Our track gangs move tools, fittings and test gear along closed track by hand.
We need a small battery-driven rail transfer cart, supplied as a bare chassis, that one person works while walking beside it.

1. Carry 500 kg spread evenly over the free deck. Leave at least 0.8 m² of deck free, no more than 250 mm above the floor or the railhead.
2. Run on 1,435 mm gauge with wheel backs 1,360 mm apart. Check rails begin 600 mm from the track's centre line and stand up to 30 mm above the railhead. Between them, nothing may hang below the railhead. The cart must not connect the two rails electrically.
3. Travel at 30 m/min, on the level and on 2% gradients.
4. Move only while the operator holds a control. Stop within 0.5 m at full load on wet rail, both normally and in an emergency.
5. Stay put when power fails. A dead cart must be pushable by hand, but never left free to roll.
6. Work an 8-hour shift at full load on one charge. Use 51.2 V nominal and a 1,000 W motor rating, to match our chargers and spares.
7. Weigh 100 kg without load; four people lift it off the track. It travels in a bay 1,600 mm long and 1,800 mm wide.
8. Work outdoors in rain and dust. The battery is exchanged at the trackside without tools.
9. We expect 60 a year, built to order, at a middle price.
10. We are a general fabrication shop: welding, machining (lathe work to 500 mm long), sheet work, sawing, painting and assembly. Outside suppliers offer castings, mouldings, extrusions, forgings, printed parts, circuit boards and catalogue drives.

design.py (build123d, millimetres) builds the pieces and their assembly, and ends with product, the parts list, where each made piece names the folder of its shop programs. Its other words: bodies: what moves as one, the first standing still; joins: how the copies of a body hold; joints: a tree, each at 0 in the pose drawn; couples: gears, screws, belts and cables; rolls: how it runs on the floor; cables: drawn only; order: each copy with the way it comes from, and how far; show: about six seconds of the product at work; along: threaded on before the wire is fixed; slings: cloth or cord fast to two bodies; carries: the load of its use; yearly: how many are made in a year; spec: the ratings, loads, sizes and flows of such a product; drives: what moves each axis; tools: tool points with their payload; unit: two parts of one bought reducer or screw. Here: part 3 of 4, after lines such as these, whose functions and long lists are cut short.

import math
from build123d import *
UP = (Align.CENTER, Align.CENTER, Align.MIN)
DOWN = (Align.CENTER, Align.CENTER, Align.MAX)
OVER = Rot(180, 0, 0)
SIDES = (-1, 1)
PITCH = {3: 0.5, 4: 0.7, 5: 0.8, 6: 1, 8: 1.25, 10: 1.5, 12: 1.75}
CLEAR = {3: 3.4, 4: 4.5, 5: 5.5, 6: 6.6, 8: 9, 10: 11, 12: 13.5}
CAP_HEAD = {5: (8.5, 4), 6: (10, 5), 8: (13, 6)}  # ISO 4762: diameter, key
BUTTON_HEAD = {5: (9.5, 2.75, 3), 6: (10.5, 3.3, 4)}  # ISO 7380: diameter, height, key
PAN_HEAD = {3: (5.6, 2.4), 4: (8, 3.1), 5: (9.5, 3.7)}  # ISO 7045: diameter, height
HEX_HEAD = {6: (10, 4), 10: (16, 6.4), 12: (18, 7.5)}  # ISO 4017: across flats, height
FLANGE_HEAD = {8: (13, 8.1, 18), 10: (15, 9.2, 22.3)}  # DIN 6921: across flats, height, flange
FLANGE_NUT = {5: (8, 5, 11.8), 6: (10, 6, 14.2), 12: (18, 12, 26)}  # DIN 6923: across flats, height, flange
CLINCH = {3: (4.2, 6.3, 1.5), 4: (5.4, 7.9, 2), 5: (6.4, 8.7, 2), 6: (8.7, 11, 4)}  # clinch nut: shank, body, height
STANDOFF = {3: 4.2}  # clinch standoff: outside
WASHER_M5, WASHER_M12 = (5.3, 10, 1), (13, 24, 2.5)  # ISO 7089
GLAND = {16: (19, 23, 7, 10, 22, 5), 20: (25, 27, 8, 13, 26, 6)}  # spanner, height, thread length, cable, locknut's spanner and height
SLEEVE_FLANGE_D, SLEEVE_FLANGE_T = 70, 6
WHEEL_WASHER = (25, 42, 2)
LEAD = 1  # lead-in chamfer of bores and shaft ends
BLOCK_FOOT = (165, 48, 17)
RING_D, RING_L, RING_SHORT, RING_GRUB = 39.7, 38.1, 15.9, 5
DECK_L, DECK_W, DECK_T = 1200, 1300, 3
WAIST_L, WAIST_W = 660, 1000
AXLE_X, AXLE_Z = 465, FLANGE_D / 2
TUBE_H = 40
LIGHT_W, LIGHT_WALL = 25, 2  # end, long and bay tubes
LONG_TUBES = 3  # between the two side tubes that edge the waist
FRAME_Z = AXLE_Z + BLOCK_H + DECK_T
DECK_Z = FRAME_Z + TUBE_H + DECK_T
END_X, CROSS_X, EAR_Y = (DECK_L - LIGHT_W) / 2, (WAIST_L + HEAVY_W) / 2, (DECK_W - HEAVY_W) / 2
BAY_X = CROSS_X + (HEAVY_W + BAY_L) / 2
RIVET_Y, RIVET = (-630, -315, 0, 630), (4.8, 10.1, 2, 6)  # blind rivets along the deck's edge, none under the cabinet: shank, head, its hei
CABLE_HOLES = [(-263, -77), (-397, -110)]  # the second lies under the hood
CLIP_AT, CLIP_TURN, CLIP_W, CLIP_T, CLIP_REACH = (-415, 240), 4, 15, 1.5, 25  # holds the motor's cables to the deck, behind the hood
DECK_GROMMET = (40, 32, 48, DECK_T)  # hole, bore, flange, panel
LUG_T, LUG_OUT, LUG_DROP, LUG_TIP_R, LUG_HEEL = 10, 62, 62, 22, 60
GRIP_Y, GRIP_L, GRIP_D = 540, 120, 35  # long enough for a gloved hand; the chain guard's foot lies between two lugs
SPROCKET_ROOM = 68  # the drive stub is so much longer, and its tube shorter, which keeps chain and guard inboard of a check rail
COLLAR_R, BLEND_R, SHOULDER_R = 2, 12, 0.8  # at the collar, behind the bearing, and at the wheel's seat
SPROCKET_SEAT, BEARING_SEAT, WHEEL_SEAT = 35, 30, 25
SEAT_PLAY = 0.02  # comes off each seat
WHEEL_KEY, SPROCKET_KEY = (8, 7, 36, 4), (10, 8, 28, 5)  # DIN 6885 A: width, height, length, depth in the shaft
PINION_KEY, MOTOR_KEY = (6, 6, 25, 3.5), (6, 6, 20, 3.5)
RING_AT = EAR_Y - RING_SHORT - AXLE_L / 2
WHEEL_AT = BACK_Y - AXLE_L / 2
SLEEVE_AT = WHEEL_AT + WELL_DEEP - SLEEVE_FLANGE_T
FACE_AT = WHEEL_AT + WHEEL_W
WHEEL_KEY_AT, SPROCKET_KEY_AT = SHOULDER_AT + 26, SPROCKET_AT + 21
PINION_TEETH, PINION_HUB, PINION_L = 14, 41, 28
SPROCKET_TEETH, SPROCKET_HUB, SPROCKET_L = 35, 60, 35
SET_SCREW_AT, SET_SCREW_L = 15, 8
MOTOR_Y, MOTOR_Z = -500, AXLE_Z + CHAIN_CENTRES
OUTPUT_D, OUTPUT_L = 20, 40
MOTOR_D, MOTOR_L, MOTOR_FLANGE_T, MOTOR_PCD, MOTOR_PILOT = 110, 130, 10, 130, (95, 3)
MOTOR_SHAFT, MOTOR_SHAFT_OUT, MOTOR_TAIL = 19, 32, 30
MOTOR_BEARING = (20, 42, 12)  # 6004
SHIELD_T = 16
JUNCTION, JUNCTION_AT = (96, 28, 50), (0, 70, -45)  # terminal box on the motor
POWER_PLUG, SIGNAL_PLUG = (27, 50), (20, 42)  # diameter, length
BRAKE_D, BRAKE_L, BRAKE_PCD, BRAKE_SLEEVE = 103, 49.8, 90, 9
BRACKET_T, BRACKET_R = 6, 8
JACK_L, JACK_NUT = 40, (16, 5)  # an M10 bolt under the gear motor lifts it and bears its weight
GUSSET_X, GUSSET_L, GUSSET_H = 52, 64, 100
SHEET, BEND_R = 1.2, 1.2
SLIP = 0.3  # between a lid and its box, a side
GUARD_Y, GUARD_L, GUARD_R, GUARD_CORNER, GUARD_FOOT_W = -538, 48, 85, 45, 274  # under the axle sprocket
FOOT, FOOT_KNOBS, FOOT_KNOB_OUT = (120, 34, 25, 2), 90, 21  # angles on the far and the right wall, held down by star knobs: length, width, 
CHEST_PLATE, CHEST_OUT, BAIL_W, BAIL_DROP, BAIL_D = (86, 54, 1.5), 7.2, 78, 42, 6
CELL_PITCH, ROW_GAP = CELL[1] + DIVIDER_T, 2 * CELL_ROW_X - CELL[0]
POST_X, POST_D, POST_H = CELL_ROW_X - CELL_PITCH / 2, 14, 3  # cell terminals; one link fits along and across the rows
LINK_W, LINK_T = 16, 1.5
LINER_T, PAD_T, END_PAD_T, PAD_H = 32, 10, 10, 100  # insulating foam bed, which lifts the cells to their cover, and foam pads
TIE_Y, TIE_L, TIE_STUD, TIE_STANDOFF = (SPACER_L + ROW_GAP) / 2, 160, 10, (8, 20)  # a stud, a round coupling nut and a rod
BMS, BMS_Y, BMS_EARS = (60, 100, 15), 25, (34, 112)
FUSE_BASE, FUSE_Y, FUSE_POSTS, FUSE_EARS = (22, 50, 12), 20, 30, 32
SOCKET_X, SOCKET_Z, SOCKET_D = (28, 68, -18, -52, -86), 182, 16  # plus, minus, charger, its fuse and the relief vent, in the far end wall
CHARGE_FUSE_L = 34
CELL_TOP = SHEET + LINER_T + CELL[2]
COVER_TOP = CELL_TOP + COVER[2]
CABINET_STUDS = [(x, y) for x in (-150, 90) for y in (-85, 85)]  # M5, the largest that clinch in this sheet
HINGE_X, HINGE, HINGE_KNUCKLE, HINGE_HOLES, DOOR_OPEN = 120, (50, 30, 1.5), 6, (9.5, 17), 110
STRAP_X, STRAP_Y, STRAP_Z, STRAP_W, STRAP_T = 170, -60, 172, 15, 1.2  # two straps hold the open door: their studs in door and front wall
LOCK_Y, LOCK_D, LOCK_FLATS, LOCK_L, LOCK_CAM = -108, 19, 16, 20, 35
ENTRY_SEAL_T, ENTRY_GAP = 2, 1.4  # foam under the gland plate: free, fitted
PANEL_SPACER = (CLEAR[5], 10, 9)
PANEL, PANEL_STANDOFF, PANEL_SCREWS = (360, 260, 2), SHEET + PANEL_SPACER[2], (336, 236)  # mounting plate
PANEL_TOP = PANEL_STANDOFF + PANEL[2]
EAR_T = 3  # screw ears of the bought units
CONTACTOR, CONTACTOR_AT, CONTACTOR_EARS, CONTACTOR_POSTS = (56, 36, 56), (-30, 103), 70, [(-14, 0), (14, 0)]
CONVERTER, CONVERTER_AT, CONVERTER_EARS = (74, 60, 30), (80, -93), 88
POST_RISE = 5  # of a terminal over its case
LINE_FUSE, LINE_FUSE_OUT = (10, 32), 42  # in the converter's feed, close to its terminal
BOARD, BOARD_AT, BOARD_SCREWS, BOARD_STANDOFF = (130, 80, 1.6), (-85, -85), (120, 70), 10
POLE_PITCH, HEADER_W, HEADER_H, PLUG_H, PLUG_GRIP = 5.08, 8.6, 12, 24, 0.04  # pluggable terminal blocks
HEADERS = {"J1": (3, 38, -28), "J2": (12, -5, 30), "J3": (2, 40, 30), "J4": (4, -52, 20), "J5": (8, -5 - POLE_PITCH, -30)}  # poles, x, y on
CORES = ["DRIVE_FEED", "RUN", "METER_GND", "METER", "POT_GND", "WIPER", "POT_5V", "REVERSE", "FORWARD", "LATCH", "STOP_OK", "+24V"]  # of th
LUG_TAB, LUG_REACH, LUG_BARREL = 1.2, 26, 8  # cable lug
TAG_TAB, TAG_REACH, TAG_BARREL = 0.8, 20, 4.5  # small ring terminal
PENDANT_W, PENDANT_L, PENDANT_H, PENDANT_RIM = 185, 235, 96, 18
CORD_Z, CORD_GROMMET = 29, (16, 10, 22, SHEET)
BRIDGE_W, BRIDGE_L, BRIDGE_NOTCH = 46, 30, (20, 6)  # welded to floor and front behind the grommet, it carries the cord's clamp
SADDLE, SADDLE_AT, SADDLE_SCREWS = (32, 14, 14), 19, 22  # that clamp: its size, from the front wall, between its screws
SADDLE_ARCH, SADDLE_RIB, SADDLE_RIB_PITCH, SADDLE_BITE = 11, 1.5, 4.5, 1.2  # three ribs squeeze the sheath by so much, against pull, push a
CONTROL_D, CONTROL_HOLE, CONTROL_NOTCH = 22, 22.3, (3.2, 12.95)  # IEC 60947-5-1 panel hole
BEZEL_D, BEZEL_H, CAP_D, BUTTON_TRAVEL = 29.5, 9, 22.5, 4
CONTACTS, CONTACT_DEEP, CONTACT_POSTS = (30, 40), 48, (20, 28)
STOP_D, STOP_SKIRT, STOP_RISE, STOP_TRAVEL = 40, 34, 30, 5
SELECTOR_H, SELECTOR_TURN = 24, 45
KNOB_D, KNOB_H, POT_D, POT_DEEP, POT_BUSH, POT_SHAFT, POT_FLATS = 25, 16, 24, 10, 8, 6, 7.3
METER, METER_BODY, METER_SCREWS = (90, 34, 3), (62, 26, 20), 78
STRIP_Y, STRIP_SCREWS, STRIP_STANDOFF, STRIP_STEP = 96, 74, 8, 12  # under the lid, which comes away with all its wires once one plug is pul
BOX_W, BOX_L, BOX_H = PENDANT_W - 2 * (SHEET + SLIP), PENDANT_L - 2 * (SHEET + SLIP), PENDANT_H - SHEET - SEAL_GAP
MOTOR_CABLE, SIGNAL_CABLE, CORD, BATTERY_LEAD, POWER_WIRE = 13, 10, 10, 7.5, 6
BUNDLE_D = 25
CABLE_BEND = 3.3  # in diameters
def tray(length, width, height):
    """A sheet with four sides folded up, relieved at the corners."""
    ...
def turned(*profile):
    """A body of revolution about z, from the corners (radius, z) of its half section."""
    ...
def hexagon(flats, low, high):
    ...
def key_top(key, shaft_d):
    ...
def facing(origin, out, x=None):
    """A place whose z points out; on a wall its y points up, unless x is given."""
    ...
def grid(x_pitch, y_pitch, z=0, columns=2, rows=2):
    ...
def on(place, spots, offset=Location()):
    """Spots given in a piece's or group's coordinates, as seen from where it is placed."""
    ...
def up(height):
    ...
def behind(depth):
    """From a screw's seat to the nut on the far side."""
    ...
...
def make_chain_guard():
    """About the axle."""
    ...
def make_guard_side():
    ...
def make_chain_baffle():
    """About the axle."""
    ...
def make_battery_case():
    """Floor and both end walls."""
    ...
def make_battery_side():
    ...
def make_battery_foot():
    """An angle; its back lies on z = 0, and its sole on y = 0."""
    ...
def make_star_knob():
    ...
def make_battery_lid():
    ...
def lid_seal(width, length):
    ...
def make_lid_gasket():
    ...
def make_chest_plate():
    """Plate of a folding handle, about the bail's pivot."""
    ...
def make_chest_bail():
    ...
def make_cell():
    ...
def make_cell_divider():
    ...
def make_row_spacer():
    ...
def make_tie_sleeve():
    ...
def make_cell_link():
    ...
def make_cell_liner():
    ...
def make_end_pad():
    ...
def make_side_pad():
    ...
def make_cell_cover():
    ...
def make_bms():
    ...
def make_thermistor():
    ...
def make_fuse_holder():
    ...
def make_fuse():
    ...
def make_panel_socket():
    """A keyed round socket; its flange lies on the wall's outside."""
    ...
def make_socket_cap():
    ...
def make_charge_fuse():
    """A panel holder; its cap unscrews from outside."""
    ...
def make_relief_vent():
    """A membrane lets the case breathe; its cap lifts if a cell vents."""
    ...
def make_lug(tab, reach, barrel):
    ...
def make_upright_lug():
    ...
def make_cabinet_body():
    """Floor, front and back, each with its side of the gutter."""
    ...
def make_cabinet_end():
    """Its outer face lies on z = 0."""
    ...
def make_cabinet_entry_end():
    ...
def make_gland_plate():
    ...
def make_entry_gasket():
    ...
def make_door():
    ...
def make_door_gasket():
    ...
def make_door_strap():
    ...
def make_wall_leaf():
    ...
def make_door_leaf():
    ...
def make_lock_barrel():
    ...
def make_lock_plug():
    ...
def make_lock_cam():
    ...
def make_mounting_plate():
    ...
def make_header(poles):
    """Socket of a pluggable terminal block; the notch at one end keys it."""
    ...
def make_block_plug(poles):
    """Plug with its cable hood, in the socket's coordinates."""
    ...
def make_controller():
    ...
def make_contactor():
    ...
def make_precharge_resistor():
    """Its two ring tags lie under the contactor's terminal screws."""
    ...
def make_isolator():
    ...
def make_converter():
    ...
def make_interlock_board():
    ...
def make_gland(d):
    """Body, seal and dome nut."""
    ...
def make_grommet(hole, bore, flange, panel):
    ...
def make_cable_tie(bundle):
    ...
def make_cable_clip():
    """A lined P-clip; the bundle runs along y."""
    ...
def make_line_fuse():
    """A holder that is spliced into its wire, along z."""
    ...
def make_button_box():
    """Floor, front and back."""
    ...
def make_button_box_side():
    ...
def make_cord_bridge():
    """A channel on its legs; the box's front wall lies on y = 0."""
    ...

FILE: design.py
def make_cord_clamp():
    """A ribbed saddle, screwed right down; the cord runs along y."""
    width, length, high = SADDLE
    with BuildPart() as saddle:
        with BuildSketch():
            RectangleRounded(width, length, 3)
        extrude(amount=high)
        with BuildSketch(Plane.XZ):
            SlotCenterToCenter(2 * CORD - SADDLE_ARCH, SADDLE_ARCH, rotation=90)
        extrude(amount=length / 2, both=True, mode=Mode.SUBTRACT)
        with Locations(*grid(0, SADDLE_RIB_PITCH, CORD - SADDLE_BITE, 1, 3)):
            Box(SADDLE_ARCH, SADDLE_RIB, 2 * SADDLE_BITE, align=UP)
        with Locations(*SADDLE_HOLES):
            Hole(CLEAR[4] / 2)
    return saddle.part


def make_box_gasket():
    return lid_seal(BOX_W, BOX_L)  # it seals inside the lid's open corners


def make_meter_gasket():
    with BuildPart() as gasket:
        with BuildSketch():
            RectangleRounded(*METER[:2], 3)
            Rectangle(*METER_BODY[:2], mode=Mode.SUBTRACT)
        extrude(amount=ENTRY_SEAL_T)
        with GridLocations(METER_SCREWS, 0, 2, 1):
            Hole(CLEAR[3] / 2)
    return gasket.part


def make_button_box_lid():
    inward = PENDANT_LID.inverse()
    with BuildPart() as lid:
        add(tray(PENDANT_W, PENDANT_L, PENDANT_RIM))
        controls = [POWER, START, HALT, SELECTOR, STOP]
        for d, spots in ((CLEAR[4], PENDANT_SCREWS), (CONTROL_HOLE, controls), (CLINCH[3][0], METER_HOLES), (STANDOFF[3], on(up(STRIP_STANDOFF), STRIP_HOLES))):
            with Locations(*on(inward, spots)):
                Hole(d / 2, 2 * SHEET)
        with Locations(*on(inward, controls)):
            Box(*CONTROL_NOTCH, 4 * SHEET, align=(Align.CENTER, Align.MIN, Align.CENTER), mode=Mode.SUBTRACT)
        with BuildSketch(Plane(inward * KNOB)):
            Circle(POT_BUSH / 2 + 0.15)
            Rectangle(POT_FLATS + 0.2, 2 * POT_BUSH, mode=Mode.INTERSECT)
        extrude(amount=-SHEET, mode=Mode.SUBTRACT)
        with Locations(inward * METER_ON):
            Box(METER_BODY[0] + 0.6, METER_BODY[1] + 0.6, 4 * SHEET, mode=Mode.SUBTRACT)
    return lid.part


def make_control_barrel():
    """Bezel and threaded barrel of a 22 mm control; its lug sits in the hole's notch."""
    with BuildPart() as barrel:
        Cylinder(BEZEL_D / 2, BEZEL_H, align=UP)
        chamfer(barrel.edges().group_by(Axis.Z)[-1], 2)
        Cylinder(CONTROL_D / 2, 18, align=DOWN)
        with Locations((0, CONTROL_D / 2, 0)):
            Box(3, 2.4, 1, align=DOWN)
        with Locations((0, 0, BEZEL_H)):
            Hole(CAP_D / 2 + 0.15, BEZEL_H - 1)
    return barrel.part


def make_control_nut():
    with BuildPart() as nut:
        with BuildSketch(Plane.XY.offset(-SHEET)):
            Circle(14)
            with PolarLocations(14, 6):
                Circle(1.2, mode=Mode.SUBTRACT)
            Circle(CONTROL_D / 2, mode=Mode.SUBTRACT)
        extrude(amount=-5)
    return nut.part


def make_contact_blocks():
    with BuildPart() as blocks:
        with BuildSketch(Plane.XY.offset(-14)):
            RectangleRounded(*CONTACTS, 2)  # carrier, clipped on the barrel
        extrude(amount=-10)
        with Locations((0, 0, -14)):
            Hole(CONTROL_D / 2 + 0.05, 4)
        with Locations(*grid(CONTACT_POSTS[0], 0, -CONTACT_DEEP, rows=1)):
            Box(9.6, CONTACTS[1] - 2, CONTACT_DEEP - 20, align=UP)
        with Locations(*grid(*CONTACT_POSTS, -CONTACT_DEEP)):
            Hole(3, 3)  # terminals
    return blocks.part


def make_button_cap():
    with BuildPart() as cap:
        with Locations((0, 0, 1 + BUTTON_TRAVEL)):
            Cylinder(CAP_D / 2, BEZEL_H - BUTTON_TRAVEL, align=UP)
        fillet(cap.edges().group_by(Axis.Z)[-1], 0.8)
    return cap.part


def make_stop_head():
    cap = STOP_RISE - 10
    with BuildPart() as head:
        with Locations((0, 0, cap)):
            Cylinder(STOP_D / 2, STOP_RISE - cap, align=UP)
        fillet(head.edges().group_by(Axis.Z)[-1], 5)
        fillet(head.edges().group_by(Axis.Z)[0], 1.5)
        add(turned((0, 1 + STOP_TRAVEL), (CAP_D / 2, 1 + STOP_TRAVEL), (CAP_D / 2, BEZEL_H + STOP_TRAVEL), (BEZEL_D / 2 + 0.4, BEZEL_H + STOP_TRAVEL), (BEZEL_D / 2 + 0.4, 1 + STOP_TRAVEL),
                   (STOP_SKIRT / 2, 1 + STOP_TRAVEL), (STOP_SKIRT / 2, cap + 1), (0, cap + 1)))
    return head.part


def make_selector_handle():
    with BuildPart() as handle:
        with Locations((0, 0, 1.2)):
            Cylinder(CAP_D / 2, BEZEL_H - 0.7, align=UP)
        with BuildSketch(Plane.XY.offset(BEZEL_H + 0.3)):
            RectangleRounded(8, 27, 3.5)
        extrude(amount=SELECTOR_H - BEZEL_H, taper=3)
        with Locations((0, 8, SELECTOR_H)):
            Box(1.6, 8, 1, mode=Mode.SUBTRACT)  # pointer
    return handle.part


POT_LUGS = [(k * 7.5, -POT_D / 2 - 6, -SHEET - 4) for k in (-1, 0, 1)]


def make_pot_body():
    with BuildPart() as body:
        with Locations((0, 0, -SHEET)):
            Cylinder(POT_BUSH / 2, 5, align=UP)
            Box(POT_FLATS, POT_BUSH, 5, align=UP, mode=Mode.INTERSECT)  # the flats keep it from turning
            Cylinder(POT_D / 2, POT_DEEP, align=DOWN)
        with Locations(*POT_LUGS):
            Box(2.2, 16, 0.6, align=(Align.CENTER, Align.MIN, Align.MIN))
        with Locations((0, 0, 4)):
            Hole(POT_SHAFT / 2 + 0.05, 8)
    return body.part


def make_pot_shaft():
    with BuildPart() as shaft:
        with Locations((0, 0, -3.9)):
            Cylinder(POT_SHAFT / 2, 17.5, align=UP)
        chamfer(shaft.edges().group_by(Axis.Z)[-1], 0.5)
    return shaft.part


KNOB_SCREW = facing((0, 0, 9), (0, -1, 0))


def make_knob():
    with BuildPart() as knob:
        with BuildSketch(Plane.XY.offset(1)):
            Circle(KNOB_D / 2)
            with PolarLocations(KNOB_D / 2, 18, 0):
                Circle(0.7, mode=Mode.SUBTRACT)
        extrude(amount=KNOB_H)
        Hole(8, 4.2)  # covers the nut
        Hole(POT_SHAFT / 2 + 0.03, 14.2)
        with Locations(KNOB_SCREW):
            Cylinder(3 / 2, KNOB_D, align=UP, mode=Mode.SUBTRACT)
        with Locations((0, KNOB_D / 3, 1 + KNOB_H)):
            Box(0.8, KNOB_D / 3, 0.6, mode=Mode.SUBTRACT)  # mark
    return knob.part


def make_meter():
    with BuildPart() as meter:
        with BuildSketch():
            RectangleRounded(*METER[:2], 3)
        extrude(amount=METER[2])
        Box(*METER_BODY, align=DOWN)
        with Locations((0, 0, METER[2])):
            Box(METER_BODY[0] - 6, METER_BODY[1] - 6, 1.2, mode=Mode.SUBTRACT)  # window
        with GridLocations(METER_SCREWS, 0, 2, 1):
            Hole(CLEAR[3] / 2)
    return meter.part


def make_terminal_strip():
    poles = HEADERS["J2"][0]
    with BuildPart() as strip:
        with Locations(STRIP.inverse() * STRIP_JACK):
            add(make_header(poles))
        Box(poles * POLE_PITCH + 2, STRIP_STEP, HEADER_H, align=(Align.CENTER, Align.MAX, Align.MIN))
        with BuildSketch():
            with Locations(*grid(STRIP_SCREWS - 2, 0, rows=1)):
                Rectangle(12, 10)
            with GridLocations(STRIP_SCREWS, 0, 2, 1):
                Circle(CLEAR[3] / 2, mode=Mode.SUBTRACT)
        extrude(amount=2)
        with Locations((0, -2 * STRIP_STEP / 3, HEADER_H)):
            with GridLocations(POLE_PITCH, 0, poles, 1):
                Hole(1.6, 3)
    return strip.part


# ======== Fasteners

def shank(d, length):
    return turned((0, 0), (d / 2, 0), (d / 2, 0.1 * d - length), (0.4 * d, -length), (0, -length))


def make_cap_screw(d, length):
    head, key = CAP_HEAD[d]
    with BuildPart() as screw:
        Cylinder(head / 2, d, align=UP)
        add(shank(d, length))
        add(hexagon(key, 0.45 * d, d), mode=Mode.SUBTRACT)
    return screw.part


def make_button_screw(d, length):
    head, high, key = BUTTON_HEAD[d]
    with BuildPart() as screw:
        Cylinder(head / 2, high, align=UP)
        fillet(screw.edges().group_by(Axis.Z)[-1], 0.8 * high)
        add(shank(d, length))
        add(hexagon(key, 0.4 * high, high), mode=Mode.SUBTRACT)
    return screw.part


def make_pan_screw(d, length):
    head, high = PAN_HEAD[d]
    with BuildPart() as screw:
        Cylinder(head / 2, high, align=UP)
        fillet(screw.edges().group_by(Axis.Z)[-1], 0.55 * high)
        add(shank(d, length))
        with Locations((0, 0, high), Location((0, 0, high), (0, 0, 90))):
            Box(d, 0.2 * d, high, mode=Mode.SUBTRACT)
    return screw.part

def make_hex_bolt(d, length):
    with BuildPart() as bolt:
        add(hexagon(HEX_HEAD[d][0], 0, HEX_HEAD[d][1]))
        add(shank(d, length))
    return bolt.part


def make_flange_bolt(d, length):
    flats, high, flange = FLANGE_HEAD[d]
    with BuildPart() as bolt:
        add(turned((0, 0), (flange / 2, 0), (flange / 2, 0.15 * d), (flats / 2 - 0.1, 0.3 * d), (0, 0.3 * d)))
        add(hexagon(flats, 0, high))
        add(shank(d, length))
    return bolt.part


def make_flange_nut(d):
    flats, high, flange = FLANGE_NUT[d]
    with BuildPart() as nut:
        add(turned((0, 0), (flange / 2, 0), (flange / 2, 0.16 * d), (flats / 2 - 0.1, 0.32 * d), (0, 0.32 * d)))
        add(hexagon(flats, 0, high))
        Hole(d / 2)
    return nut.part


def make_thin_nut(d, flats, high):
    with BuildPart() as nut:
        add(hexagon(flats, 0, high))
        Hole(d / 2)
    return nut.part


def make_set_screw(d, length):
    with BuildPart() as screw:
        add(shank(d, length))
        add(hexagon(d / 2, -0.39 * length, 0), mode=Mode.SUBTRACT)
    return screw.part


def make_ring(bore, outside, thick):
    """A washer, a clinch standoff or a sealed bearing."""
    with BuildPart() as body:
        Cylinder(outside / 2, thick, align=UP)
        Hole(bore / 2)
    return body.part


def make_clinch_nut(d):
    neck, body, high = CLINCH[d]
    with BuildPart() as nut:
        Cylinder(body / 2, high, align=UP)
        Cylinder(neck / 2, 0.9, align=DOWN)
        Hole(d / 2)
    return nut.part


def make_blind_standoff(d, length):
    with BuildPart() as standoff:
        Cylinder(STANDOFF[d] / 2, length, align=DOWN)
        Hole(d / 2, length - 2)
    return standoff.part


def make_blind_rivet(grip):
    """As set."""
    d, head, high, tail = RIVET
    with BuildPart() as rivet:
        add(turned((0, high), (d / 2, high), (head / 2, 0.3 * high), (head / 2, 0), (d / 2, 0), (d / 2, -grip), (0.7 * d, -grip), (0.7 * d, -grip - tail / 3), (d / 2, -grip - tail), (0, -grip - tail)))
        with Locations((0, 0, high)):
            Hole(0.28 * d, high)
    return rivet.part


def make_stud(d, length):
    with BuildPart() as stud:
        add(shank(d, length), rotation=(180, 0, 0))
    return stud.part


def make_key(key):
    with BuildPart() as bar:
        with BuildSketch():
            SlotOverall(key[2], key[0])
        extrude(amount=key[1])
    return bar.part


def make_rod(d, length):
    with BuildPart() as rod:
        add(shank(d, length))
    return rod.part


# ======== Cable ways: lists of (point, direction)

def at(place, x=0, y=0, z=0):
    return (place * Pos(x, y, z)).position


def bent(d, *corners):
    """A cable that runs straight from corner to corner, and bends at each."""
    corners, radius = [Vector(c) for c in corners], CABLE_BEND * d
    ways = [(b - a).normalized() for a, b in zip(corners, corners[1:])]
    marks = [(corners[0], ways[0])]
    for corner, u, v in zip(corners[1:], ways, ways[1:]):
        half = math.radians(u.get_angle(v)) / 2
        reach, rise = radius * math.tan(half), radius / math.cos(half) - radius
        marks += [(corner - u * reach, u), (corner + (v - u).normalized() * rise, (u + v).normalized()), (corner + v * reach, v)]
    return marks + [(corners[-1], ways[-1])]


def laid(before, points, after):
    """A cable that lies loose between two ends that are dressed."""
    curve = Edge.make_spline([before[-1][0], *map(Vector, points), after[0][0]], [before[-1][1], after[0][1]], scale=False)
    steps = round(curve.length / 25)
    return before + [(curve @ (k / steps), curve % (k / steps)) for k in range(1, steps)] + after


def backward(marks):
    return [(point, -way) for point, way in reversed(marks)]


def jumper(d, start, end, level):
    """A wire that leaves one terminal upright, crosses at that height and meets the other upright."""
    return bent(d, start, (start.X, start.Y, level), (end.X, end.Y, level), end)


def from_lug(post, barrel=LUG_BARREL, reach=LUG_REACH, clear=22):
    """In a lug's barrel, and straight on from there."""
    return [at(post, reach - 4, 0, barrel / 2 - 0.1), at(post, reach + clear, 0, barrel / 2 - 0.1)]


def to_lug(post, **sizes):
    return from_lug(post, **sizes)[::-1]


def in_plug(jack):
    return at(jack, z=HEADER_H + PLUG_H - 2)


def through_gland(gland, inward):
    """From the dome nut to so far inside the cabinet."""
    return [at(CABINET * ENTRY * gland, z=GLAND[20][1] + 2), at(CABINET * ENTRY * gland, z=-inward)]


def in_cabinet(*points):
    return [at(CABINET, *p) for p in points]


# The motor's three cables lie tied on the deck, dive through it, and come up under the hood
HOLE_Z = DECK_Z - DECK_T / 2
BUNDLE = [Vector(p) for p in [
    (184, 250, 282), (146, 198, 268), (103, 130, 243), (32, 60, 234), (-47, 20, 230), (-122, 28, 232), (-183, 68, 237), (-203, 125, 236), (-160, 205, 230), (-116, 300, 230),
    (-146, 398, 236), (-238, 448, 234), (-328, 438, 234), (-392, 385, 234), (*CLIP_AT, DECK_Z + CLIP_T + BUNDLE_D / 2), (-372, 98, 242), (-318, 4, 256), (-280, -50, 250), (*CABLE_HOLES[0], HOLE_Z),
    (-266, -112, 130), (-325, -150, 82), (-386, -150, 126), (*CABLE_HOLES[1], HOLE_Z), (-412, -110, 290), (-448, -152, 346), (-462, -210, 361)]]
TIED, IN_HOLES = (4, 7, 12, 16, 21), (14, 17, 18, 19, 22)  # stations of the bundle; at the others it spreads
SPREAD, TWIST = 1.5, 5  # twist: degrees a station


def bundle_frames():
    """A place at each station, its z along the bundle."""
    across, frames = Vector(0, 0, 1), []
    for before, here, after in zip(BUNDLE, BUNDLE[1:], BUNDLE[2:]):
        way = ((here - before).normalized() + (after - here).normalized()).normalized()
        across = (across - way * across.dot(way)).normalized()
        frames.append(facing(here, way, across) * Rot(0, 0, TWIST * len(frames)))
    return dict(enumerate(frames, 1))


STATIONS = bundle_frames()
# The last two ties stand on the grommets, so that no slack slips into the loop under the deck, and no pull reaches the motor's plugs
BUNDLE_TIES = [facing(BUNDLE[k], STATIONS[k].z_axis.direction) * Rot(0, 0, 110) for k in TIED] + [STATIONS[IN_HOLES[2]] * up(-14), STATIONS[IN_HOLES[-1]] * up(9)]


def bundled(d, turn, inside, socket, plug):
    """One cable of the bundle, from inside the cabinet to its plug on the motor."""
    off = (BUNDLE_D - d) / 2 - 0.2
    points = [at(frame * Rot(0, 0, turn), off * (1 if k in TIED + IN_HOLES else SPREAD)) for k, frame in STATIONS.items()]
    return laid(backward(inside), points, bent(d, at(MOTOR * socket, z=plug[1] + 8), at(MOTOR * socket, z=plug[1] - 3)))


def battery_lead(gland, inward, inside, points, socket):
    plug_end = 3 + SIGNAL_PLUG[1]
    return laid(backward(bent(BATTERY_LEAD, *through_gland(gland, inward), *inside)), points,
                bent(BATTERY_LEAD, at(BATTERY * socket, z=plug_end + 5), at(BATTERY * socket, z=plug_end - 3)))


def motor_cables():
    split = through_gland(MOTOR_GLAND, 70)
    hall, brake = in_plug(CABINET * HALL_JACK), in_plug(CABINET * JACKS["J4"])
    high, tail = DECK_Z + 140, through_gland(BRAKE_GLAND, 14)
    yield MOTOR_CABLE, "black", bundled(MOTOR_CABLE, 0, bent(MOTOR_CABLE, *split), MOTOR_SOCKETS[1], POWER_PLUG)
    for k, (post, colour) in enumerate(((U_POST, "yellow"), (V_POST, "green"), (W_POST, "blue"))):
        fan = Vector(0, 4 * (k - 1), 3.5 - 5.5 * abs(k - 1))
        yield 5, colour, bent(5, split[1] + fan - (4, 0, 0), split[1] + fan + (15, 0, 0), *to_lug(CABINET * post, clear=45))
    yield SIGNAL_CABLE, "black", bundled(SIGNAL_CABLE, 118, bent(SIGNAL_CABLE, *through_gland(HALL_GLAND, 45), *in_cabinet((-100, 48, 140)), (hall.X, hall.Y, high), hall), MOTOR_SOCKETS[0], SIGNAL_PLUG)
    yield SIGNAL_CABLE, "black", bundled(SIGNAL_CABLE, -118, bent(SIGNAL_CABLE, *tail), MOTOR_SOCKETS[2], SIGNAL_PLUG)
    yield 4, "black", bent(4, tail[1] - (3, 0, 0), tail[1] + (20, 0, 0), brake + (0, 0, 30), brake)
    yield 5, "black", bent(5, at(BRAKE, 34, -34, 30), at(BRAKE, 64, -64, 30), at(MOTOR, 70, JUNCTION_AT[1] - 6, JUNCTION_AT[2]), at(MOTOR, JUNCTION[0] / 2 - 2, JUNCTION_AT[1] - 6, JUNCTION_AT[2]))


def supply_leads():
    yield BATTERY_LEAD, "red", battery_lead(PLUS_GLAND, 180, to_lug(CABINET * ISOLATOR_IN, clear=28),
                                            [(186, 284, 314), (142, 222, 299), (119, 150, 287), (130, 90, 266), (173, 50, 243), (236, 30, 223), (322, 30, 216), (410, 18, 238), (455, -2, 310), (460, -45, 378)], BATTERY_SOCKETS[0])
    yield BATTERY_LEAD, "black", battery_lead(MINUS_GLAND, 120, to_lug(CABINET * MINUS_POST, clear=28),
                                              [(186, 250, 314), (148, 200, 292), (131, 142, 274), (140, 86, 250), (178, 44, 228), (238, 20, 216), (325, 18, 216), (435, 6, 232), (494, -6, 305), (500, -45, 378)], BATTERY_SOCKETS[1])
    yield POWER_WIRE, "red", bent(POWER_WIRE, *from_lug(CABINET * ISOLATOR_OUT, clear=16), *to_lug(CABINET * CONTACTOR_IN * Pos(0, 0, TAG_TAB), clear=16))
    yield POWER_WIRE, "red", bent(POWER_WIRE, *from_lug(CABINET * CONTACTOR_OUT * Pos(0, 0, TAG_TAB)), *to_lug(CABINET * PLUS_POST))


def cabinet_wires():
    small = {"barrel": TAG_BARREL, "reach": TAG_REACH}
    plus, minus = from_lug(CABINET * TAGS[0], clear=64, **small), from_lug(CABINET * TAGS[1], clear=15, **small)
    converter, coil = CABINET * CONVERTER_ON, at(CABINET * CONTACTOR_ON, 0, -CONTACTOR[1] / 2 - 4, 16)
    j1, j3, j5 = [in_plug(CABINET * JACKS[ref]) for ref in ("J1", "J3", "J5")]
    inlet, outlet = at(converter, CONVERTER[0] / 2 - 2, 15, 16), at(converter, 2 - CONVERTER[0] / 2, -20, 16)
    edge = at(converter, minus[1].X - converter.position.X, CONVERTER[1] / 2 - 3, CONVERTER[2] - 2)
    yield 2, "red", bent(2, *plus, (plus[1].X, inlet.Y, inlet.Z), inlet)
    tap, pack, level = inlet + (0, 0, 2), j1 - (4, 0, 0), j1.Z + 36  # the meter's feed leaves the converter's input terminal
    yield 2, "red", bent(2, tap, tap + (16, 0, 0), (tap.X + 16, tap.Y, level), (pack.X, pack.Y, level), pack)
    yield 2, "black", bent(2, *minus, (edge.X, edge.Y, minus[1].Z), edge)
    yield 4, "grey", bent(4, outlet, outlet - (30, 0, 0), (outlet.X - 30, j1.Y, j1.Z + 25), j1 + (0, 0, 25), j1)
    yield 4, "grey", bent(4, j3, j3 + (0, 0, 36), (coil.X, coil.Y - 20, j3.Z + 36), coil - (0, 20, 0), coil)
    yield 7, "grey", jumper(7, j5, in_plug(CABINET * CONTROL_JACK), DECK_Z + 120)


CORD_SLACK = [(55, -20, 14), (0, 40, 12), (0, STRIP_JACK.position.Y, 12)]  # it lets the button box's lid rise 100


def cord():
    gland, j2, strip = through_gland(CORD_GLAND, 40), in_plug(CABINET * JACKS["J2"]), in_plug(PENDANT * STRIP_JACK)
    inside = bent(CORD, *[at(PENDANT * CORD_HOLE, z=z) for z in (12, -BRIDGE_L - 2 * CORD)], *[at(PENDANT, *p) for p in CORD_SLACK], strip)
    loose = [(176, 192, 325), (206, 114, 305), (234, -40, 285), (234, -200, 262), (243, -330, 236), (247, -412, 217), (258, -470, 256), (290, -491, 307), (340, -500, 351),
             (384, -498, 395), (412, -478, 431), (425, -436, 452), (429, -385, 457)]
    yield CORD, "white", laid(backward(bent(CORD, *gland, (j2.X, j2.Y, gland[1].Z), j2)), loose, inside)


LINK_TOP = CELL_TOP + POST_H + LINK_T
THERMISTOR = LINKS[9] * Pos(-4, 0, LINK_TOP)


def battery_wires():
    plus, minus = [at(BATTERY * end, POST_D - 2, 0, CELL_TOP + POST_H + LUG_REACH - 14) for end in PACK_ENDS]
    tails = [at(BATTERY * socket, z=-16) for socket in BATTERY_SOCKETS]
    bms, rise, lead_in = BATTERY * BMS_AT, Vector(0, 0, 30), Vector(0, -24, 0)
    bms_in, bms_out = at(bms, 0, 2 - BMS[1] / 2, 9), at(bms, 0, BMS[1] / 2 - 2, 9)
    fused = from_lug(BATTERY * FUSE_ENDS[1], clear=18)
    yield POWER_WIRE, "red", bent(POWER_WIRE, plus, plus + rise, *to_lug(BATTERY * FUSE_ENDS[0]))
    yield POWER_WIRE, "red", bent(POWER_WIRE, *fused, tails[0] + lead_in, tails[0])
    yield POWER_WIRE, "black", bent(POWER_WIRE, minus, minus + rise, bms_in + lead_in, bms_in)
    yield POWER_WIRE, "black", bent(POWER_WIRE, bms_out, bms_out - lead_in / 2, tails[1] + lead_in, tails[1])
    fuse_end, fuse_side = [at(BATTERY * BATTERY_SOCKETS[3], x, 0, z - CHARGE_FUSE_L) for x, z in ((0, 2), (-4, 6))]
    pins = [tails[2] + (2 * s, 0, 0) for s in SIDES]
    yield 3, "red", bent(3, fused[0], fused[1] - (0, 8, 0), fuse_end + lead_in / 2, fuse_end)
    yield 3, "red", bent(3, fuse_side, (pins[0].X, fuse_side.Y, fuse_side.Z), pins[0])
    yield 3, "black", bent(3, bms_out, bms_out - lead_in / 2, at(BATTERY, 6, 96, SOCKET_Z + 12), pins[1] + lead_in * 0.8, pins[1])
    # a tap from each end of the pack and each link, and the thermistor's pair
    taps = [at(BATTERY * end, -5, 0, LINK_TOP - 0.5) for end in PACK_ENDS] + [at(BATTERY * link, 6, 0, LINK_TOP - 0.5) for link in LINKS] + [at(BATTERY * THERMISTOR, z=2)]
    for k, tap in enumerate(sorted(taps, key=lambda p: p.X)):
        yield 1.5, "white", jumper(1.5, tap, at(bms, 2.8 * (k - (len(taps) - 1) / 2), -35, BMS[2] + 5), DECK_Z + 197 + 2 * (k % 5))


def pendant_wires():
    pole = {core: at(PENDANT * STRIP, (k - (len(CORES) - 1) / 2) * POLE_PITCH, -2 * STRIP_STEP / 3, HEADER_H - 2) for k, core in enumerate(CORES)}
    power, stop, halt, start, selector = [[spot.position for spot in on(PENDANT * control, grid(*CONTACT_POSTS, 2 - CONTACT_DEEP))] for control in (POWER, STOP, HALT, START, SELECTOR)]
    pot = [at(PENDANT * KNOB, x, y + 2, z + 0.3) for x, y, z in POT_LUGS]
    meter = [at(PENDANT * METER_ON, x, 0, ENTRY_GAP + 1 - METER_BODY[2]) for x in (12, 20)]
    wires = [(pole["+24V"], power[0]), (power[1], stop[0]), (stop[1], halt[0]), (halt[1], pole["STOP_OK"]), (halt[1], start[0]), (start[1], pole["LATCH"]),
             (pole["RUN"], selector[0]), (selector[0], selector[2]), (selector[1], pole["FORWARD"]), (selector[3], pole["REVERSE"]), (stop[0], stop[2]), (stop[3], pole["DRIVE_FEED"]),
             (pot[0], pole["POT_GND"]), (pot[1], pole["WIPER"]), (pot[2], pole["POT_5V"]), (meter[0], pole["METER_GND"]), (meter[1], pole["METER"])]
    for k, (a, b) in enumerate(wires):
        yield 2, "blue", jumper(2, a, b, PENDANT.position.Z + 33 + 2 * (k % 5))


def cable_list():
    return [{"d": d, "finish": f"{colour} plastic", "through": [["frame", xyz(point), xyz(way)] for point, way in marks]}
            for group in (supply_leads, motor_cables, cord, cabinet_wires, battery_wires, pendant_wires) for d, colour, marks in group()]


def xyz(vector):
    return [round(v, 3) for v in vector]


# ======== Where the copies stand

def key_place(key, shaft_d, station):
    return facing((shaft_d / 2 - key[3], 0, station), (1, 0, 0), (0, 0, 1))


def set_screw_places(hub, key, shaft_d):
    return [hub * spot * Pos(0, 0, seat + SET_SCREW_L) for spot, seat in zip(SET_SCREWS, (key_top(key, shaft_d), (shaft_d - SEAT_PLAY) / 2))]


def each_on(places, spots, offset=Location()):
    return [spot for place in places for spot in on(place, spots, offset)]


RINGS, SLEEVES = on(Location(), STUBS, up(RING_AT)), on(Location(), STUBS, up(SLEEVE_AT))
RING_GRUBS = each_on(RINGS, GRUBS, up((BEARING_SEAT - SEAT_PLAY) / 2 + RING_GRUB))
SPROCKET_GRUBS = set_screw_places(SPROCKET, SPROCKET_KEY, SPROCKET_SEAT) + set_screw_places(PINION, PINION_KEY, OUTPUT_D)
BLOCK_GRIP = 2 * DECK_T + TUBE_H + BLOCK_FOOT[2]
ROTOR = MOTOR * KEY_UP
POST_TOP = BATTERY * up(CELL_TOP + POST_H)
FOOT_STUDS, PANEL_STUDS = on(CABINET, CABINET_STUDS), on(CABINET, grid(*PANEL_SCREWS))
HUB_SPOTS = each_on(SLEEVES, HUB_HOLES)
DECK_NUTS = KNOB_SPOTS + [CLIP_SCREW]
JACK_HEAD = BRACKET * Pos(*JACK, MOTOR_Z - DECK_Z - MOTOR_D / 2 - HEX_HEAD[10][1])
CONTROLS = on(PENDANT, [POWER, START, HALT, SELECTOR, STOP])
CABINET_POSTS = on(CABINET, PLAIN_POSTS + TAPPED_POSTS) + on(CABINET, PRECHARGE_POSTS, up(TAG_TAB))
PLUGGED = [(poles, CABINET * JACKS[ref]) for ref, (poles, x, y) in HEADERS.items()] + [(8, CABINET * CONTROL_JACK), (6, CABINET * HALL_JACK), (HEADERS["J2"][0], PENDANT * STRIP_JACK)]
PAD_Z = SHEET + LINER_T + PAD_T / 2 + PAD_H / 2


def jacks_of(poles, count=None):
    return [jack for n, jack in PLUGGED[:count] if n == poles]


def copies(piece, places):
    return [place * piece for place in places]


if __name__ == "__main__":
    assembly = Compound(children=[
        # Frame
        up(DECK_Z - DECK_T) * make_deck(),  # Deck-1
        HOOD_CROSS_TUBE * make_hood_cross_tube(),  # Hood cross tube-1
        CROSS_TUBE * make_cross_tube(),  # Cross tube-1
        HOOD_END_TUBE * make_hood_end_tube(),  # Hood end tube-1
        END_TUBE * make_end_tube(),  # End tube-1
        *copies(make_ear_tube(), EARS),  # Ear tube
        *copies(make_side_tube(), SIDE_TUBES),  # Side tube
        *copies(make_long_tube(), grid(0, (WAIST_W - LIGHT_W) / (LONG_TUBES + 1), TUBE_Z, 1, LONG_TUBES)),  # Long tube
        *copies(make_bay_tube(), grid(2 * BAY_X, 0, TUBE_Z, rows=1)),  # Bay tube
        *copies(make_crush_sleeve(), on(up(TUBE_Z - DECK_Z), BLOCK_SPOTS)),  # Crush sleeve
        *copies(make_hood_sleeve(), on(HOOD, HOOD_HOLES, up(TUBE_Z - DECK_Z)) + on(Location(), GUARD_BOLTS, up(-TUBE_H / 2))),  # Hood sleeve
        *copies(make_chain_baffle(), BAFFLES),  # Chain baffle
        *copies(make_blind_rivet(DECK_T + LIGHT_WALL), DECK_RIVETS),  # Deck rivet
        *copies(make_clinch_nut(6), on(Location(), DECK_NUTS, behind(DECK_T))),  # Deck clinch nut
        *copies(make_bearing_pad(), grid(2 * AXLE_X, 2 * EAR_Y, FRAME_Z - DECK_T)),  # Bearing pad
        *copies(make_motor_bearer(), BEARERS),  # Motor bearer
        *copies(make_handle_lug(), each_on(GRIPS, [up(GRIP_L / 2), up(-GRIP_L / 2 - LUG_T)])),  # Handle lug
        *copies(make_handle_grip(), GRIPS),  # Handle grip
        # Wheelsets
        Location((-AXLE_X, SPROCKET_ROOM / 2, AXLE_Z), (90, 0, 0)) * make_drive_tube(),  # Drive tube-1
        Location((AXLE_X, 0, AXLE_Z), (90, 0, 0)) * make_axle_tube(),  # Axle tube-1
        STUBS[0] * make_drive_stub(),  # Drive stub-1
        *copies(make_axle_stub(), STUBS[1:]),  # Axle stub
        *copies(make_block_housing(), BLOCKS),  # Pillow block housing
        *copies(make_block_outer_ring(), on(Location(), RINGS, up(RING_SHORT))),  # Pillow block outer ring
        *copies(make_block_inner_ring(), RINGS),  # Pillow block inner ring
        *copies(make_set_screw(6, RING_GRUB), RING_GRUBS),  # Bearing set screw
        *copies(make_ring(*WASHER_M12), BLOCK_SPOTS),  # Bearing washer
        *copies(make_hex_bolt(12, 80), on(up(WASHER_M12[2]), BLOCK_SPOTS)),  # Bearing bolt
        *copies(make_flange_nut(12), on(Location(), BLOCK_SPOTS, behind(BLOCK_GRIP))),  # Bearing nut
        *copies(make_wheel(), on(Location(), STUBS, up(WHEEL_AT))),  # Wheel
        *copies(make_hub_sleeve(), SLEEVES),  # Hub sleeve
        *copies(make_hub_insert(), on(Location(), HUB_SPOTS, up(SLEEVE_FLANGE_T))),  # Hub insert
        *copies(make_cap_screw(6, 20), on(Location(), HUB_SPOTS, OVER)),  # Hub screw
        *copies(make_key(WHEEL_KEY), on(Location(), STUBS, key_place(WHEEL_KEY, WHEEL_SEAT, WHEEL_KEY_AT))),  # Wheel key
        *copies(make_ring(*WHEEL_WASHER), on(Location(), STUBS, up(FACE_AT))),  # Wheel washer
        *copies(make_wheel_nut(), on(Location(), STUBS, up(FACE_AT + WHEEL_WASHER[2]))),  # Wheel nut
        # Drive
        STUBS[0] * key_place(SPROCKET_KEY, SPROCKET_SEAT, SPROCKET_KEY_AT) * make_key(SPROCKET_KEY),  # Axle sprocket key-1
        SPROCKET * make_sprocket(SPROCKET_TEETH, SPROCKET_GAP, SPROCKET_HUB, SPROCKET_L, SPROCKET_SEAT, SPROCKET_KEY, COLLAR_R + 0.5),  # Axle sprocket-1
        GEARHEAD * KEY_UP * key_place(PINION_KEY, OUTPUT_D, PINION_KEY_AT) * make_key(PINION_KEY),  # Motor sprocket key-1
        PINION * make_sprocket(PINION_TEETH, PINION_GAP, PINION_HUB, PINION_L, OUTPUT_D, PINION_KEY, LEAD / 2),  # Motor sprocket-1
        *copies(make_set_screw(6, SET_SCREW_L), SPROCKET_GRUBS),  # Sprocket set screw
        CHAIN * make_chain(),  # Chain-1
        BRACKET * make_motor_bracket(),  # Motor bracket-1
        *copies(make_gusset(), [BRACKET * facing((x, 0, BRACKET_T), (1, 0, 0)) for x in (-GUSSET_X - BRACKET_T, GUSSET_X)]),  # Gusset
        *copies(make_flange_bolt(10, 25), on(BRACKET, BRACKET_HOLES, up(BRACKET_T))),  # Bracket bolt
        JACK_HEAD * make_hex_bolt(10, JACK_L),  # Jack bolt-1
        BRACKET * Pos(*JACK, BRACKET_T) * make_thin_nut(10, *JACK_NUT),  # Jack nut-1
        GEARHEAD * make_gearhead_case(),  # Gearhead case-1
        GEARHEAD * KEY_UP * make_gearhead_output(),  # Gearhead output-1
        ROTOR * make_gearhead_input(),  # Gearhead input-1
        *copies(make_flange_bolt(8, 20), on(GEARHEAD, GEAR_HOLES, up(BRACKET_T))),  # Gearhead bolt
        MOTOR * make_motor_case(),  # Motor case-1
        MOTOR * up(-MOTOR_L / 2) * make_motor_stator(),  # Motor stator-1
        ROTOR * make_motor_rotor(),  # Motor rotor-1
        *copies(make_ring(*MOTOR_BEARING), on(MOTOR, [up(-SHIELD_T), up(SHIELD_T - MOTOR_BEARING[2] - MOTOR_L)])),  # Motor bearing
        MOTOR * up(SHIELD_T - MOTOR_L) * make_hall_board(),  # Hall sensor board-1
        *copies(make_key(MOTOR_KEY), [ROTOR * key_place(MOTOR_KEY, MOTOR_SHAFT, station) for station in (INPUT_KEY_AT, BRAKE_KEY_AT)]),  # Motor key
        *copies(make_cap_screw(8, 25), on(MOTOR, MOTOR_HOLES, behind(MOTOR_FLANGE_T))),  # Motor screw
        BRAKE * make_brake_body(),  # Brake body-1
        BRAKE * make_brake_armature(),  # Brake armature-1
        ROTOR * behind(MOTOR_L) * make_brake_disc(),  # Brake disc-1
        BRAKE * make_brake_release(),  # Brake release-1
        BRAKE * LEVER_SEAT * make_brake_lever(),  # Brake lever-1
        *copies(make_cap_screw(5, 60), on(BRAKE, BRAKE_HOLES, up(BRAKE_L))),  # Brake screw
        MOTOR * MOTOR_SOCKETS[1] * make_round_plug(*POWER_PLUG),  # Motor power plug-1
        MOTOR * MOTOR_SOCKETS[0] * make_round_plug(*SIGNAL_PLUG),  # Hall plug-1
        MOTOR * MOTOR_SOCKETS[2] * make_round_plug(*SIGNAL_PLUG),  # Brake plug-1
        *copies(make_grommet(*DECK_GROMMET), on(ON_DECK, CABLE_HOLES)),  # Deck grommet
        *copies(make_cable_tie(BUNDLE_D), BUNDLE_TIES),  # Cable tie
        CLIP * make_cable_clip(),  # Cable clip-1
        CLIP_SCREW * up(CLIP_T) * make_hex_bolt(6, 12),  # Clip screw-1
        # Hood
        HOOD * make_hood(),  # Hood-1
        LEFT_WALL * make_hood_lever_side(),  # Hood lever side-1
        HOOD * make_hood_side(),  # Hood side-1
        *copies(make_hex_bolt(6, 20), on(HOOD, HOOD_HOLES, up(SHEET))),  # Hood bolt
        *copies(make_clinch_nut(4), on(Location(), LEVER_SPOTS, behind(SHEET))),  # Lever cover clinch nut
        LEFT_WALL * LEVER_COVER_AT * make_lever_cover(),  # Lever cover-1

        *copies(make_pan_screw(4, 6), on(Location(), LEVER_SPOTS, up(SHEET))),  # Lever cover screw
        GUARD * make_chain_guard(),  # Chain guard-1
        *copies(make_guard_side(), [GUARD * facing((0, s * GUARD_L / 2, 0), (0, s, 0)) for s in SIDES]),  # Guard side
        *copies(make_hex_bolt(6, 16), on(Location(), GUARD_BOLTS, up(SHEET))),  # Guard bolt
        # Battery
        BATTERY * make_battery_case(),  # Battery case-1
        *copies(make_battery_side(), on(BATTERY, BATTERY_SIDES, up(-SHEET))),  # Battery side
        BATTERY * BATTERY_LID * make_battery_lid(),  # Battery lid-1
        BATTERY * BATTERY_LID * up(SHEET) * make_lid_gasket(),  # Lid gasket-1
        *copies(make_clinch_nut(4), on(BATTERY, LID_SCREWS, behind(SHEET))),  # Lid clinch nut
        *copies(make_pan_screw(4, 6), on(BATTERY, LID_SCREWS, up(SLIP + SHEET))),  # Lid screw
        *copies(make_battery_foot(), on(BATTERY, FEET)),  # Battery foot
        *copies(make_star_knob(), on(up(FOOT[3]), KNOB_SPOTS)),  # Battery knob
        *copies(make_chest_plate(), on(BATTERY, CHESTS)),  # Battery handle plate
        *copies(make_chest_bail(), on(BATTERY, CHESTS)),  # Battery handle bail
        *copies(make_clinch_nut(5), on(BATTERY, CHEST_SPOTS, behind(SHEET))),  # Handle clinch nut
        *copies(make_button_screw(5, 6), on(BATTERY, CHEST_SPOTS, up(CHEST_PLATE[2]))),  # Handle screw
        BATTERY * up(SHEET) * make_cell_liner(),  # Cell liner-1
        *copies(make_end_pad(), on(BATTERY, BATTERY_ENDS, Pos(0, PAD_Z) * behind(SHEET))),  # End pad
        *copies(make_side_pad(), on(BATTERY, BATTERY_SIDES, Pos(0, PAD_Z) * behind(SHEET))),  # Side pad
        *copies(make_cell(), on(BATTERY, CELLS)),  # Cell
        *copies(make_cell_divider(), on(BATTERY, DIVIDERS)),  # Cell divider
        *copies(make_row_spacer(), on(BATTERY, SPACERS)),  # Row spacer
        *copies(make_stud(5, TIE_STUD), on(BATTERY, TIES)),  # Tie stud
        *copies(make_ring(5, *TIE_STANDOFF), on(BATTERY, TIES, up(SHEET))),  # Tie standoff
        *copies(make_tie_sleeve(), on(BATTERY, TIES, up(SHEET + LINER_T))),  # Tie sleeve
        *copies(make_rod(5, TIE_L), on(BATTERY, TIES, up(TIE_STUD + 1 + TIE_L))),  # Tie rod
        BATTERY * up(CELL_TOP) * make_cell_cover(),  # Cell cover-1
        *copies(make_flange_nut(5), on(BATTERY, TIES, up(COVER_TOP))),  # Tie nut
        *copies(make_cell_link(), on(POST_TOP, LINKS)),  # Cell link
        *copies(make_upright_lug(), on(POST_TOP, PACK_ENDS)),  # Pack lug
        *copies(make_button_screw(6, 8), each_on(on(POST_TOP, LINKS), grid(CELL_PITCH, 0, LINK_T, rows=1)) + on(POST_TOP, PACK_ENDS, up(LUG_TAB))),  # Cell screw
        BATTERY * THERMISTOR * make_thermistor(),  # Thermistor-1
        BATTERY * BMS_AT * make_bms(),  # Battery management board-1
        BATTERY * FUSE_AT * make_fuse_holder(),  # Fuse holder-1
        *copies(make_pan_screw(4, 12), on(BATTERY, COVER_SCREWS, up(EAR_T))),  # Cover screw
        BATTERY * FUSE_AT * up(FUSE_BASE[2]) * make_fuse(),  # Main fuse-1
        *copies(make_lug(LUG_TAB, LUG_REACH, LUG_BARREL), on(BATTERY, FUSE_ENDS) + CABINET_POSTS),  # Cable lug
        *copies(make_button_screw(6, 10), on(BATTERY, FUSE_ENDS, up(LUG_TAB))),  # Fuse screw
        BATTERY * BATTERY_SOCKETS[0] * make_panel_socket(),  # Plus socket-1
        BATTERY * BATTERY_SOCKETS[1] * make_panel_socket(),  # Minus socket-1
        BATTERY * BATTERY_SOCKETS[2] * make_panel_socket(),  # Charging socket-1
        BATTERY * BATTERY_SOCKETS[2] * up(3) * make_socket_cap(),  # Charging socket cap-1
        BATTERY * BATTERY_SOCKETS[3] * make_charge_fuse(),  # Charging fuse-1
        BATTERY * BATTERY_SOCKETS[4] * make_relief_vent(),  # Relief vent-1
        *copies(make_thin_nut(SOCKET_D, 19, 4), on(BATTERY, BATTERY_SOCKETS, behind(SHEET))),  # Socket nut
        BATTERY * BATTERY_SOCKETS[0] * up(3) * make_round_plug(*SIGNAL_PLUG),  # Plus plug-1
        BATTERY * BATTERY_SOCKETS[1] * up(3) * make_round_plug(*SIGNAL_PLUG),  # Minus plug-1
        # Cabinet
        CABINET * make_cabinet_body(),  # Cabinet body-1
        *copies(make_stud(5, 12), on(up(SHEET), FOOT_STUDS, OVER)),  # Foot stud
        *copies(make_flange_nut(5), on(Location(), FOOT_STUDS, behind(DECK_T))),  # Foot nut
        CABINET * CABINET_ENDS[0] * make_cabinet_entry_end(),  # Cabinet entry end-1
        CABINET * CABINET_ENDS[1] * make_cabinet_end(),  # Cabinet end-1
        CABINET * ENTRY * make_entry_gasket(),  # Entry gasket-1
        CABINET * ENTRY * up(ENTRY_GAP) * make_gland_plate(),  # Gland plate-1
        *copies(make_clinch_nut(4), on(CABINET, on(ENTRY, ENTRY_HOLES) + [BOND], behind(SHEET))),  # Entry clinch nut
        *copies(make_pan_screw(4, 8), on(CABINET * ENTRY, ENTRY_HOLES, up(ENTRY_GAP + SHEET))),  # Entry screw
        CABINET * BOND * make_pan_screw(4, 8),  # Bonding screw-1
        *copies(make_gland(16), on(CABINET * ENTRY, SMALL_GLANDS)),  # Small gland
        *copies(make_thin_nut(16, *GLAND[16][4:]), on(CABINET * ENTRY, SMALL_GLANDS, behind(SHEET))),  # Small gland nut
        CABINET * ENTRY * MOTOR_GLAND * make_gland(20),  # Large gland-1
        CABINET * ENTRY * MOTOR_GLAND * behind(SHEET) * make_thin_nut(20, *GLAND[20][4:]),  # Large gland nut-1
        CABINET * DOOR * make_door(),  # Door-1
        CABINET * DOOR * up(SHEET) * make_door_gasket(),  # Door gasket-1
        *copies(make_wall_leaf(), on(CABINET, HINGES)),  # Hinge wall leaf
        *copies(make_door_leaf(), on(CABINET, HINGES)),  # Hinge door leaf
        *copies(make_clinch_nut(3), on(CABINET, WALL_HINGE_HOLES + DOOR_HINGE_HOLES, behind(SHEET))),  # Hinge clinch nut
        *copies(make_pan_screw(3, 6), on(CABINET, WALL_HINGE_HOLES + DOOR_HINGE_HOLES, up(HINGE[2]))),  # Hinge screw
        *copies(make_stud(5, 10), on(CABINET, WALL_STRAP_STUDS + DOOR_STRAP_STUDS, up(-SHEET))),  # Strap stud
        *copies(make_door_strap(), on(CABINET, STRAPS)),  # Door strap
        *copies(make_flange_nut(5), on(CABINET, WALL_STRAP_STUDS + DOOR_STRAP_STUDS, up(STRAP_T))),  # Strap nut
        CABINET * LOCK * make_lock_barrel(),  # Lock barrel-1
        CABINET * LOCK * make_lock_plug(),  # Lock plug-1
        CABINET * LOCK * make_lock_cam(),  # Lock cam-1
        CABINET * LOCK * behind(SHEET) * make_thin_nut(LOCK_D, 22, 3),  # Lock nut-1
        *copies(make_stud(5, 20), PANEL_STUDS),  # Plate stud
        *copies(make_ring(*PANEL_SPACER), on(up(SHEET), PANEL_STUDS)),  # Plate standoff
        CABINET * up(PANEL_STANDOFF) * make_mounting_plate(),  # Mounting plate-1
        *copies(make_flange_nut(5), on(up(PANEL_TOP), PANEL_STUDS)),  # Plate nut
        *copies(make_clinch_nut(4), on(CABINET, UNIT_SCREWS, behind(PANEL[2]))),  # Unit clinch nut
        *copies(make_pan_screw(4, 8), on(CABINET, UNIT_SCREWS, up(EAR_T))),  # Unit screw
        CABINET * CONTROLLER_ON * make_controller(),  # Motor controller-1
        CABINET * CONTACTOR_ON * make_contactor(),  # Contactor-1
        CABINET * CONTACTOR_ON * up(CONTACTOR[2] + POST_RISE) * make_precharge_resistor(),  # Precharge resistor-1
        CABINET * ISOLATOR_ON * make_isolator(),  # Isolator-1
        CABINET * CONVERTER_ON * make_converter(),  # Converter-1
        *copies(make_lug(TAG_TAB, TAG_REACH, TAG_BARREL), on(CABINET, TAGS)),  # Ring terminal
        CABINET * TAGS[0] * facing((LINE_FUSE_OUT, 0, TAG_BARREL / 2 - 0.1), (1, 0, 0)) * make_line_fuse(),  # Converter fuse-1
        *copies(make_button_screw(6, 8), on(up(LUG_TAB), CABINET_POSTS[:len(PLAIN_POSTS)] + CABINET_POSTS[-2:]) + on(CABINET, TAGS, up(TAG_TAB))),  # Terminal screw
        *copies(make_ring(3, STANDOFF[3], BOARD_STANDOFF), on(CABINET * BOARD_ON, BOARD_HOLES, up(-BOARD_STANDOFF))),  # Board standoff
        CABINET * BOARD_ON * make_interlock_board(),  # Interlock board-1
        *copies(make_pan_screw(3, 6), on(CABINET * BOARD_ON, BOARD_HOLES, up(BOARD[2]))),  # Board screw
        *copies(make_header(2), jacks_of(2, len(HEADERS))),  # Two-pole header
        *copies(make_header(3), jacks_of(3, len(HEADERS))),  # Three-pole header
        *copies(make_header(4), jacks_of(4, len(HEADERS))),  # Four-pole header
        *copies(make_header(8), jacks_of(8, len(HEADERS))),  # Eight-pole header
        *copies(make_header(12), jacks_of(12, len(HEADERS))),  # Twelve-pole header
        *copies(make_block_plug(2), jacks_of(2)),  # Two-pole plug
        *copies(make_block_plug(3), jacks_of(3)),  # Three-pole plug
        *copies(make_block_plug(4), jacks_of(4)),  # Four-pole plug
        *copies(make_block_plug(6), jacks_of(6)),  # Six-pole plug
        *copies(make_block_plug(8), jacks_of(8)),  # Eight-pole plug
        *copies(make_block_plug(12), jacks_of(12)),  # Twelve-pole plug
        # Button box
        PENDANT * make_button_box(),  # Button box-1
        *copies(make_button_box_side(), on(PENDANT, BOX_SIDES)),  # Button box side
        PENDANT * PENDANT_LID * up(SHEET) * make_box_gasket(),  # Box gasket-1
        PENDANT * PENDANT_LID * make_button_box_lid(),  # Button box lid-1
        *copies(make_clinch_nut(4), on(PENDANT, PENDANT_SCREWS, behind(2 * SHEET + SLIP))),  # Box clinch nut
        *copies(make_pan_screw(4, 6), on(PENDANT, PENDANT_SCREWS)),  # Box screw
        PENDANT * CORD_HOLE * make_grommet(*CORD_GROMMET),  # Cord grommet-1
        PENDANT * BRIDGE * make_cord_bridge(),  # Cord bridge-1
        *copies(make_clinch_nut(4), on(Location(), SADDLE_SPOTS, behind(SHEET))),  # Cord clinch nut
        PENDANT * BRIDGE * SADDLE_ON * make_cord_clamp(),  # Cord clamp-1
        *copies(make_pan_screw(4, 20), on(Location(), SADDLE_SPOTS, up(SADDLE[2]))),  # Cord clamp screw
        *copies(make_blind_standoff(3, STRIP_STANDOFF), on(PENDANT, STRIP_HOLES)),  # Strip standoff
        PENDANT * STRIP * make_terminal_strip(),  # Terminal strip-1
        *copies(make_pan_screw(3, 6), on(PENDANT, STRIP_HOLES, up(2))),  # Strip screw
        CONTROLS[0] * make_control_barrel(),  # Power button barrel-1
        CONTROLS[0] * make_button_cap(),  # Power button cap-1
        CONTROLS[1] * make_control_barrel(),  # Start button barrel-1
        CONTROLS[1] * make_button_cap(),  # Start button cap-1
        CONTROLS[2] * make_control_barrel(),  # Halt button barrel-1
        CONTROLS[2] * make_button_cap(),  # Halt button cap-1
        CONTROLS[3] * make_control_barrel(),  # Direction switch barrel-1
        CONTROLS[3] * make_selector_handle(),  # Direction switch handle-1
        CONTROLS[4] * make_control_barrel(),  # Emergency stop barrel-1
        CONTROLS[4] * make_stop_head(),  # Emergency stop head-1
        *copies(make_control_nut(), CONTROLS),  # Control nut
        *copies(make_contact_blocks(), CONTROLS),  # Contact blocks
        PENDANT * KNOB * make_pot_body(),  # Speed potentiometer-1
        PENDANT * KNOB * make_pot_shaft(),  # Speed potentiometer shaft-1
        PENDANT * KNOB * make_thin_nut(POT_BUSH, 11, 2),  # Potentiometer nut-1
        PENDANT * KNOB * make_knob(),  # Speed knob-1
        PENDANT * KNOB * KNOB_SCREW * up(POT_SHAFT / 2 + 6) * make_set_screw(3, 6),  # Knob set screw-1
        PENDANT * METER_ON * make_meter_gasket(),  # Meter gasket-1
        PENDANT * METER_ON * up(ENTRY_GAP) * make_meter(),  # Battery meter-1
        *copies(make_clinch_nut(3), on(PENDANT, METER_HOLES, behind(SHEET))),  # Meter clinch nut
        *copies(make_pan_screw(3, 8), on(PENDANT, METER_HOLES, up(ENTRY_GAP + METER[2]))),  # Meter screw
    ])


# ======== Product

def made(name, material, finish, **more):
    return {name: {"folder": name.lower().replace(" ", "_"), "material": material, "finish": finish, **more}}


def standard(name, size, finish=None):
    return {name: {"bought": size, **({"finish": finish} if finish else {})}}


def bought(name, sold_as, material, finish, grams, threads=(), **more):
    return {name: {"bought": sold_as, "material": material, "finish": finish, "grams": grams, **({"threads": list(threads)} if threads else {}), **more}}


def thread(d, start, end, place=Location(), male=False, pitch=None):
    """Along a place's z."""
    return {"male": male, "d": d, "pitch": pitch or PITCH[d], "from": xyz(at(place, z=start)), "to": xyz(at(place, z=end))}


def terminals(size, posts):
    return [thread(6, size[2] + POST_RISE, size[2] + POST_RISE - 8, Pos(*post)) for post in posts]


def each(name, count, first=1):
    return [f"{name}-{k}" for k in range(first, first + count)]


def one(*names):
    return [f"{name}-1" for name in names]


def joined(how, many, base):
    """Each of many to the same base, or to its own."""
    return [[a, base if isinstance(base, str) else base[k * len(base) // len(many)], how] for k, a in enumerate(many)]
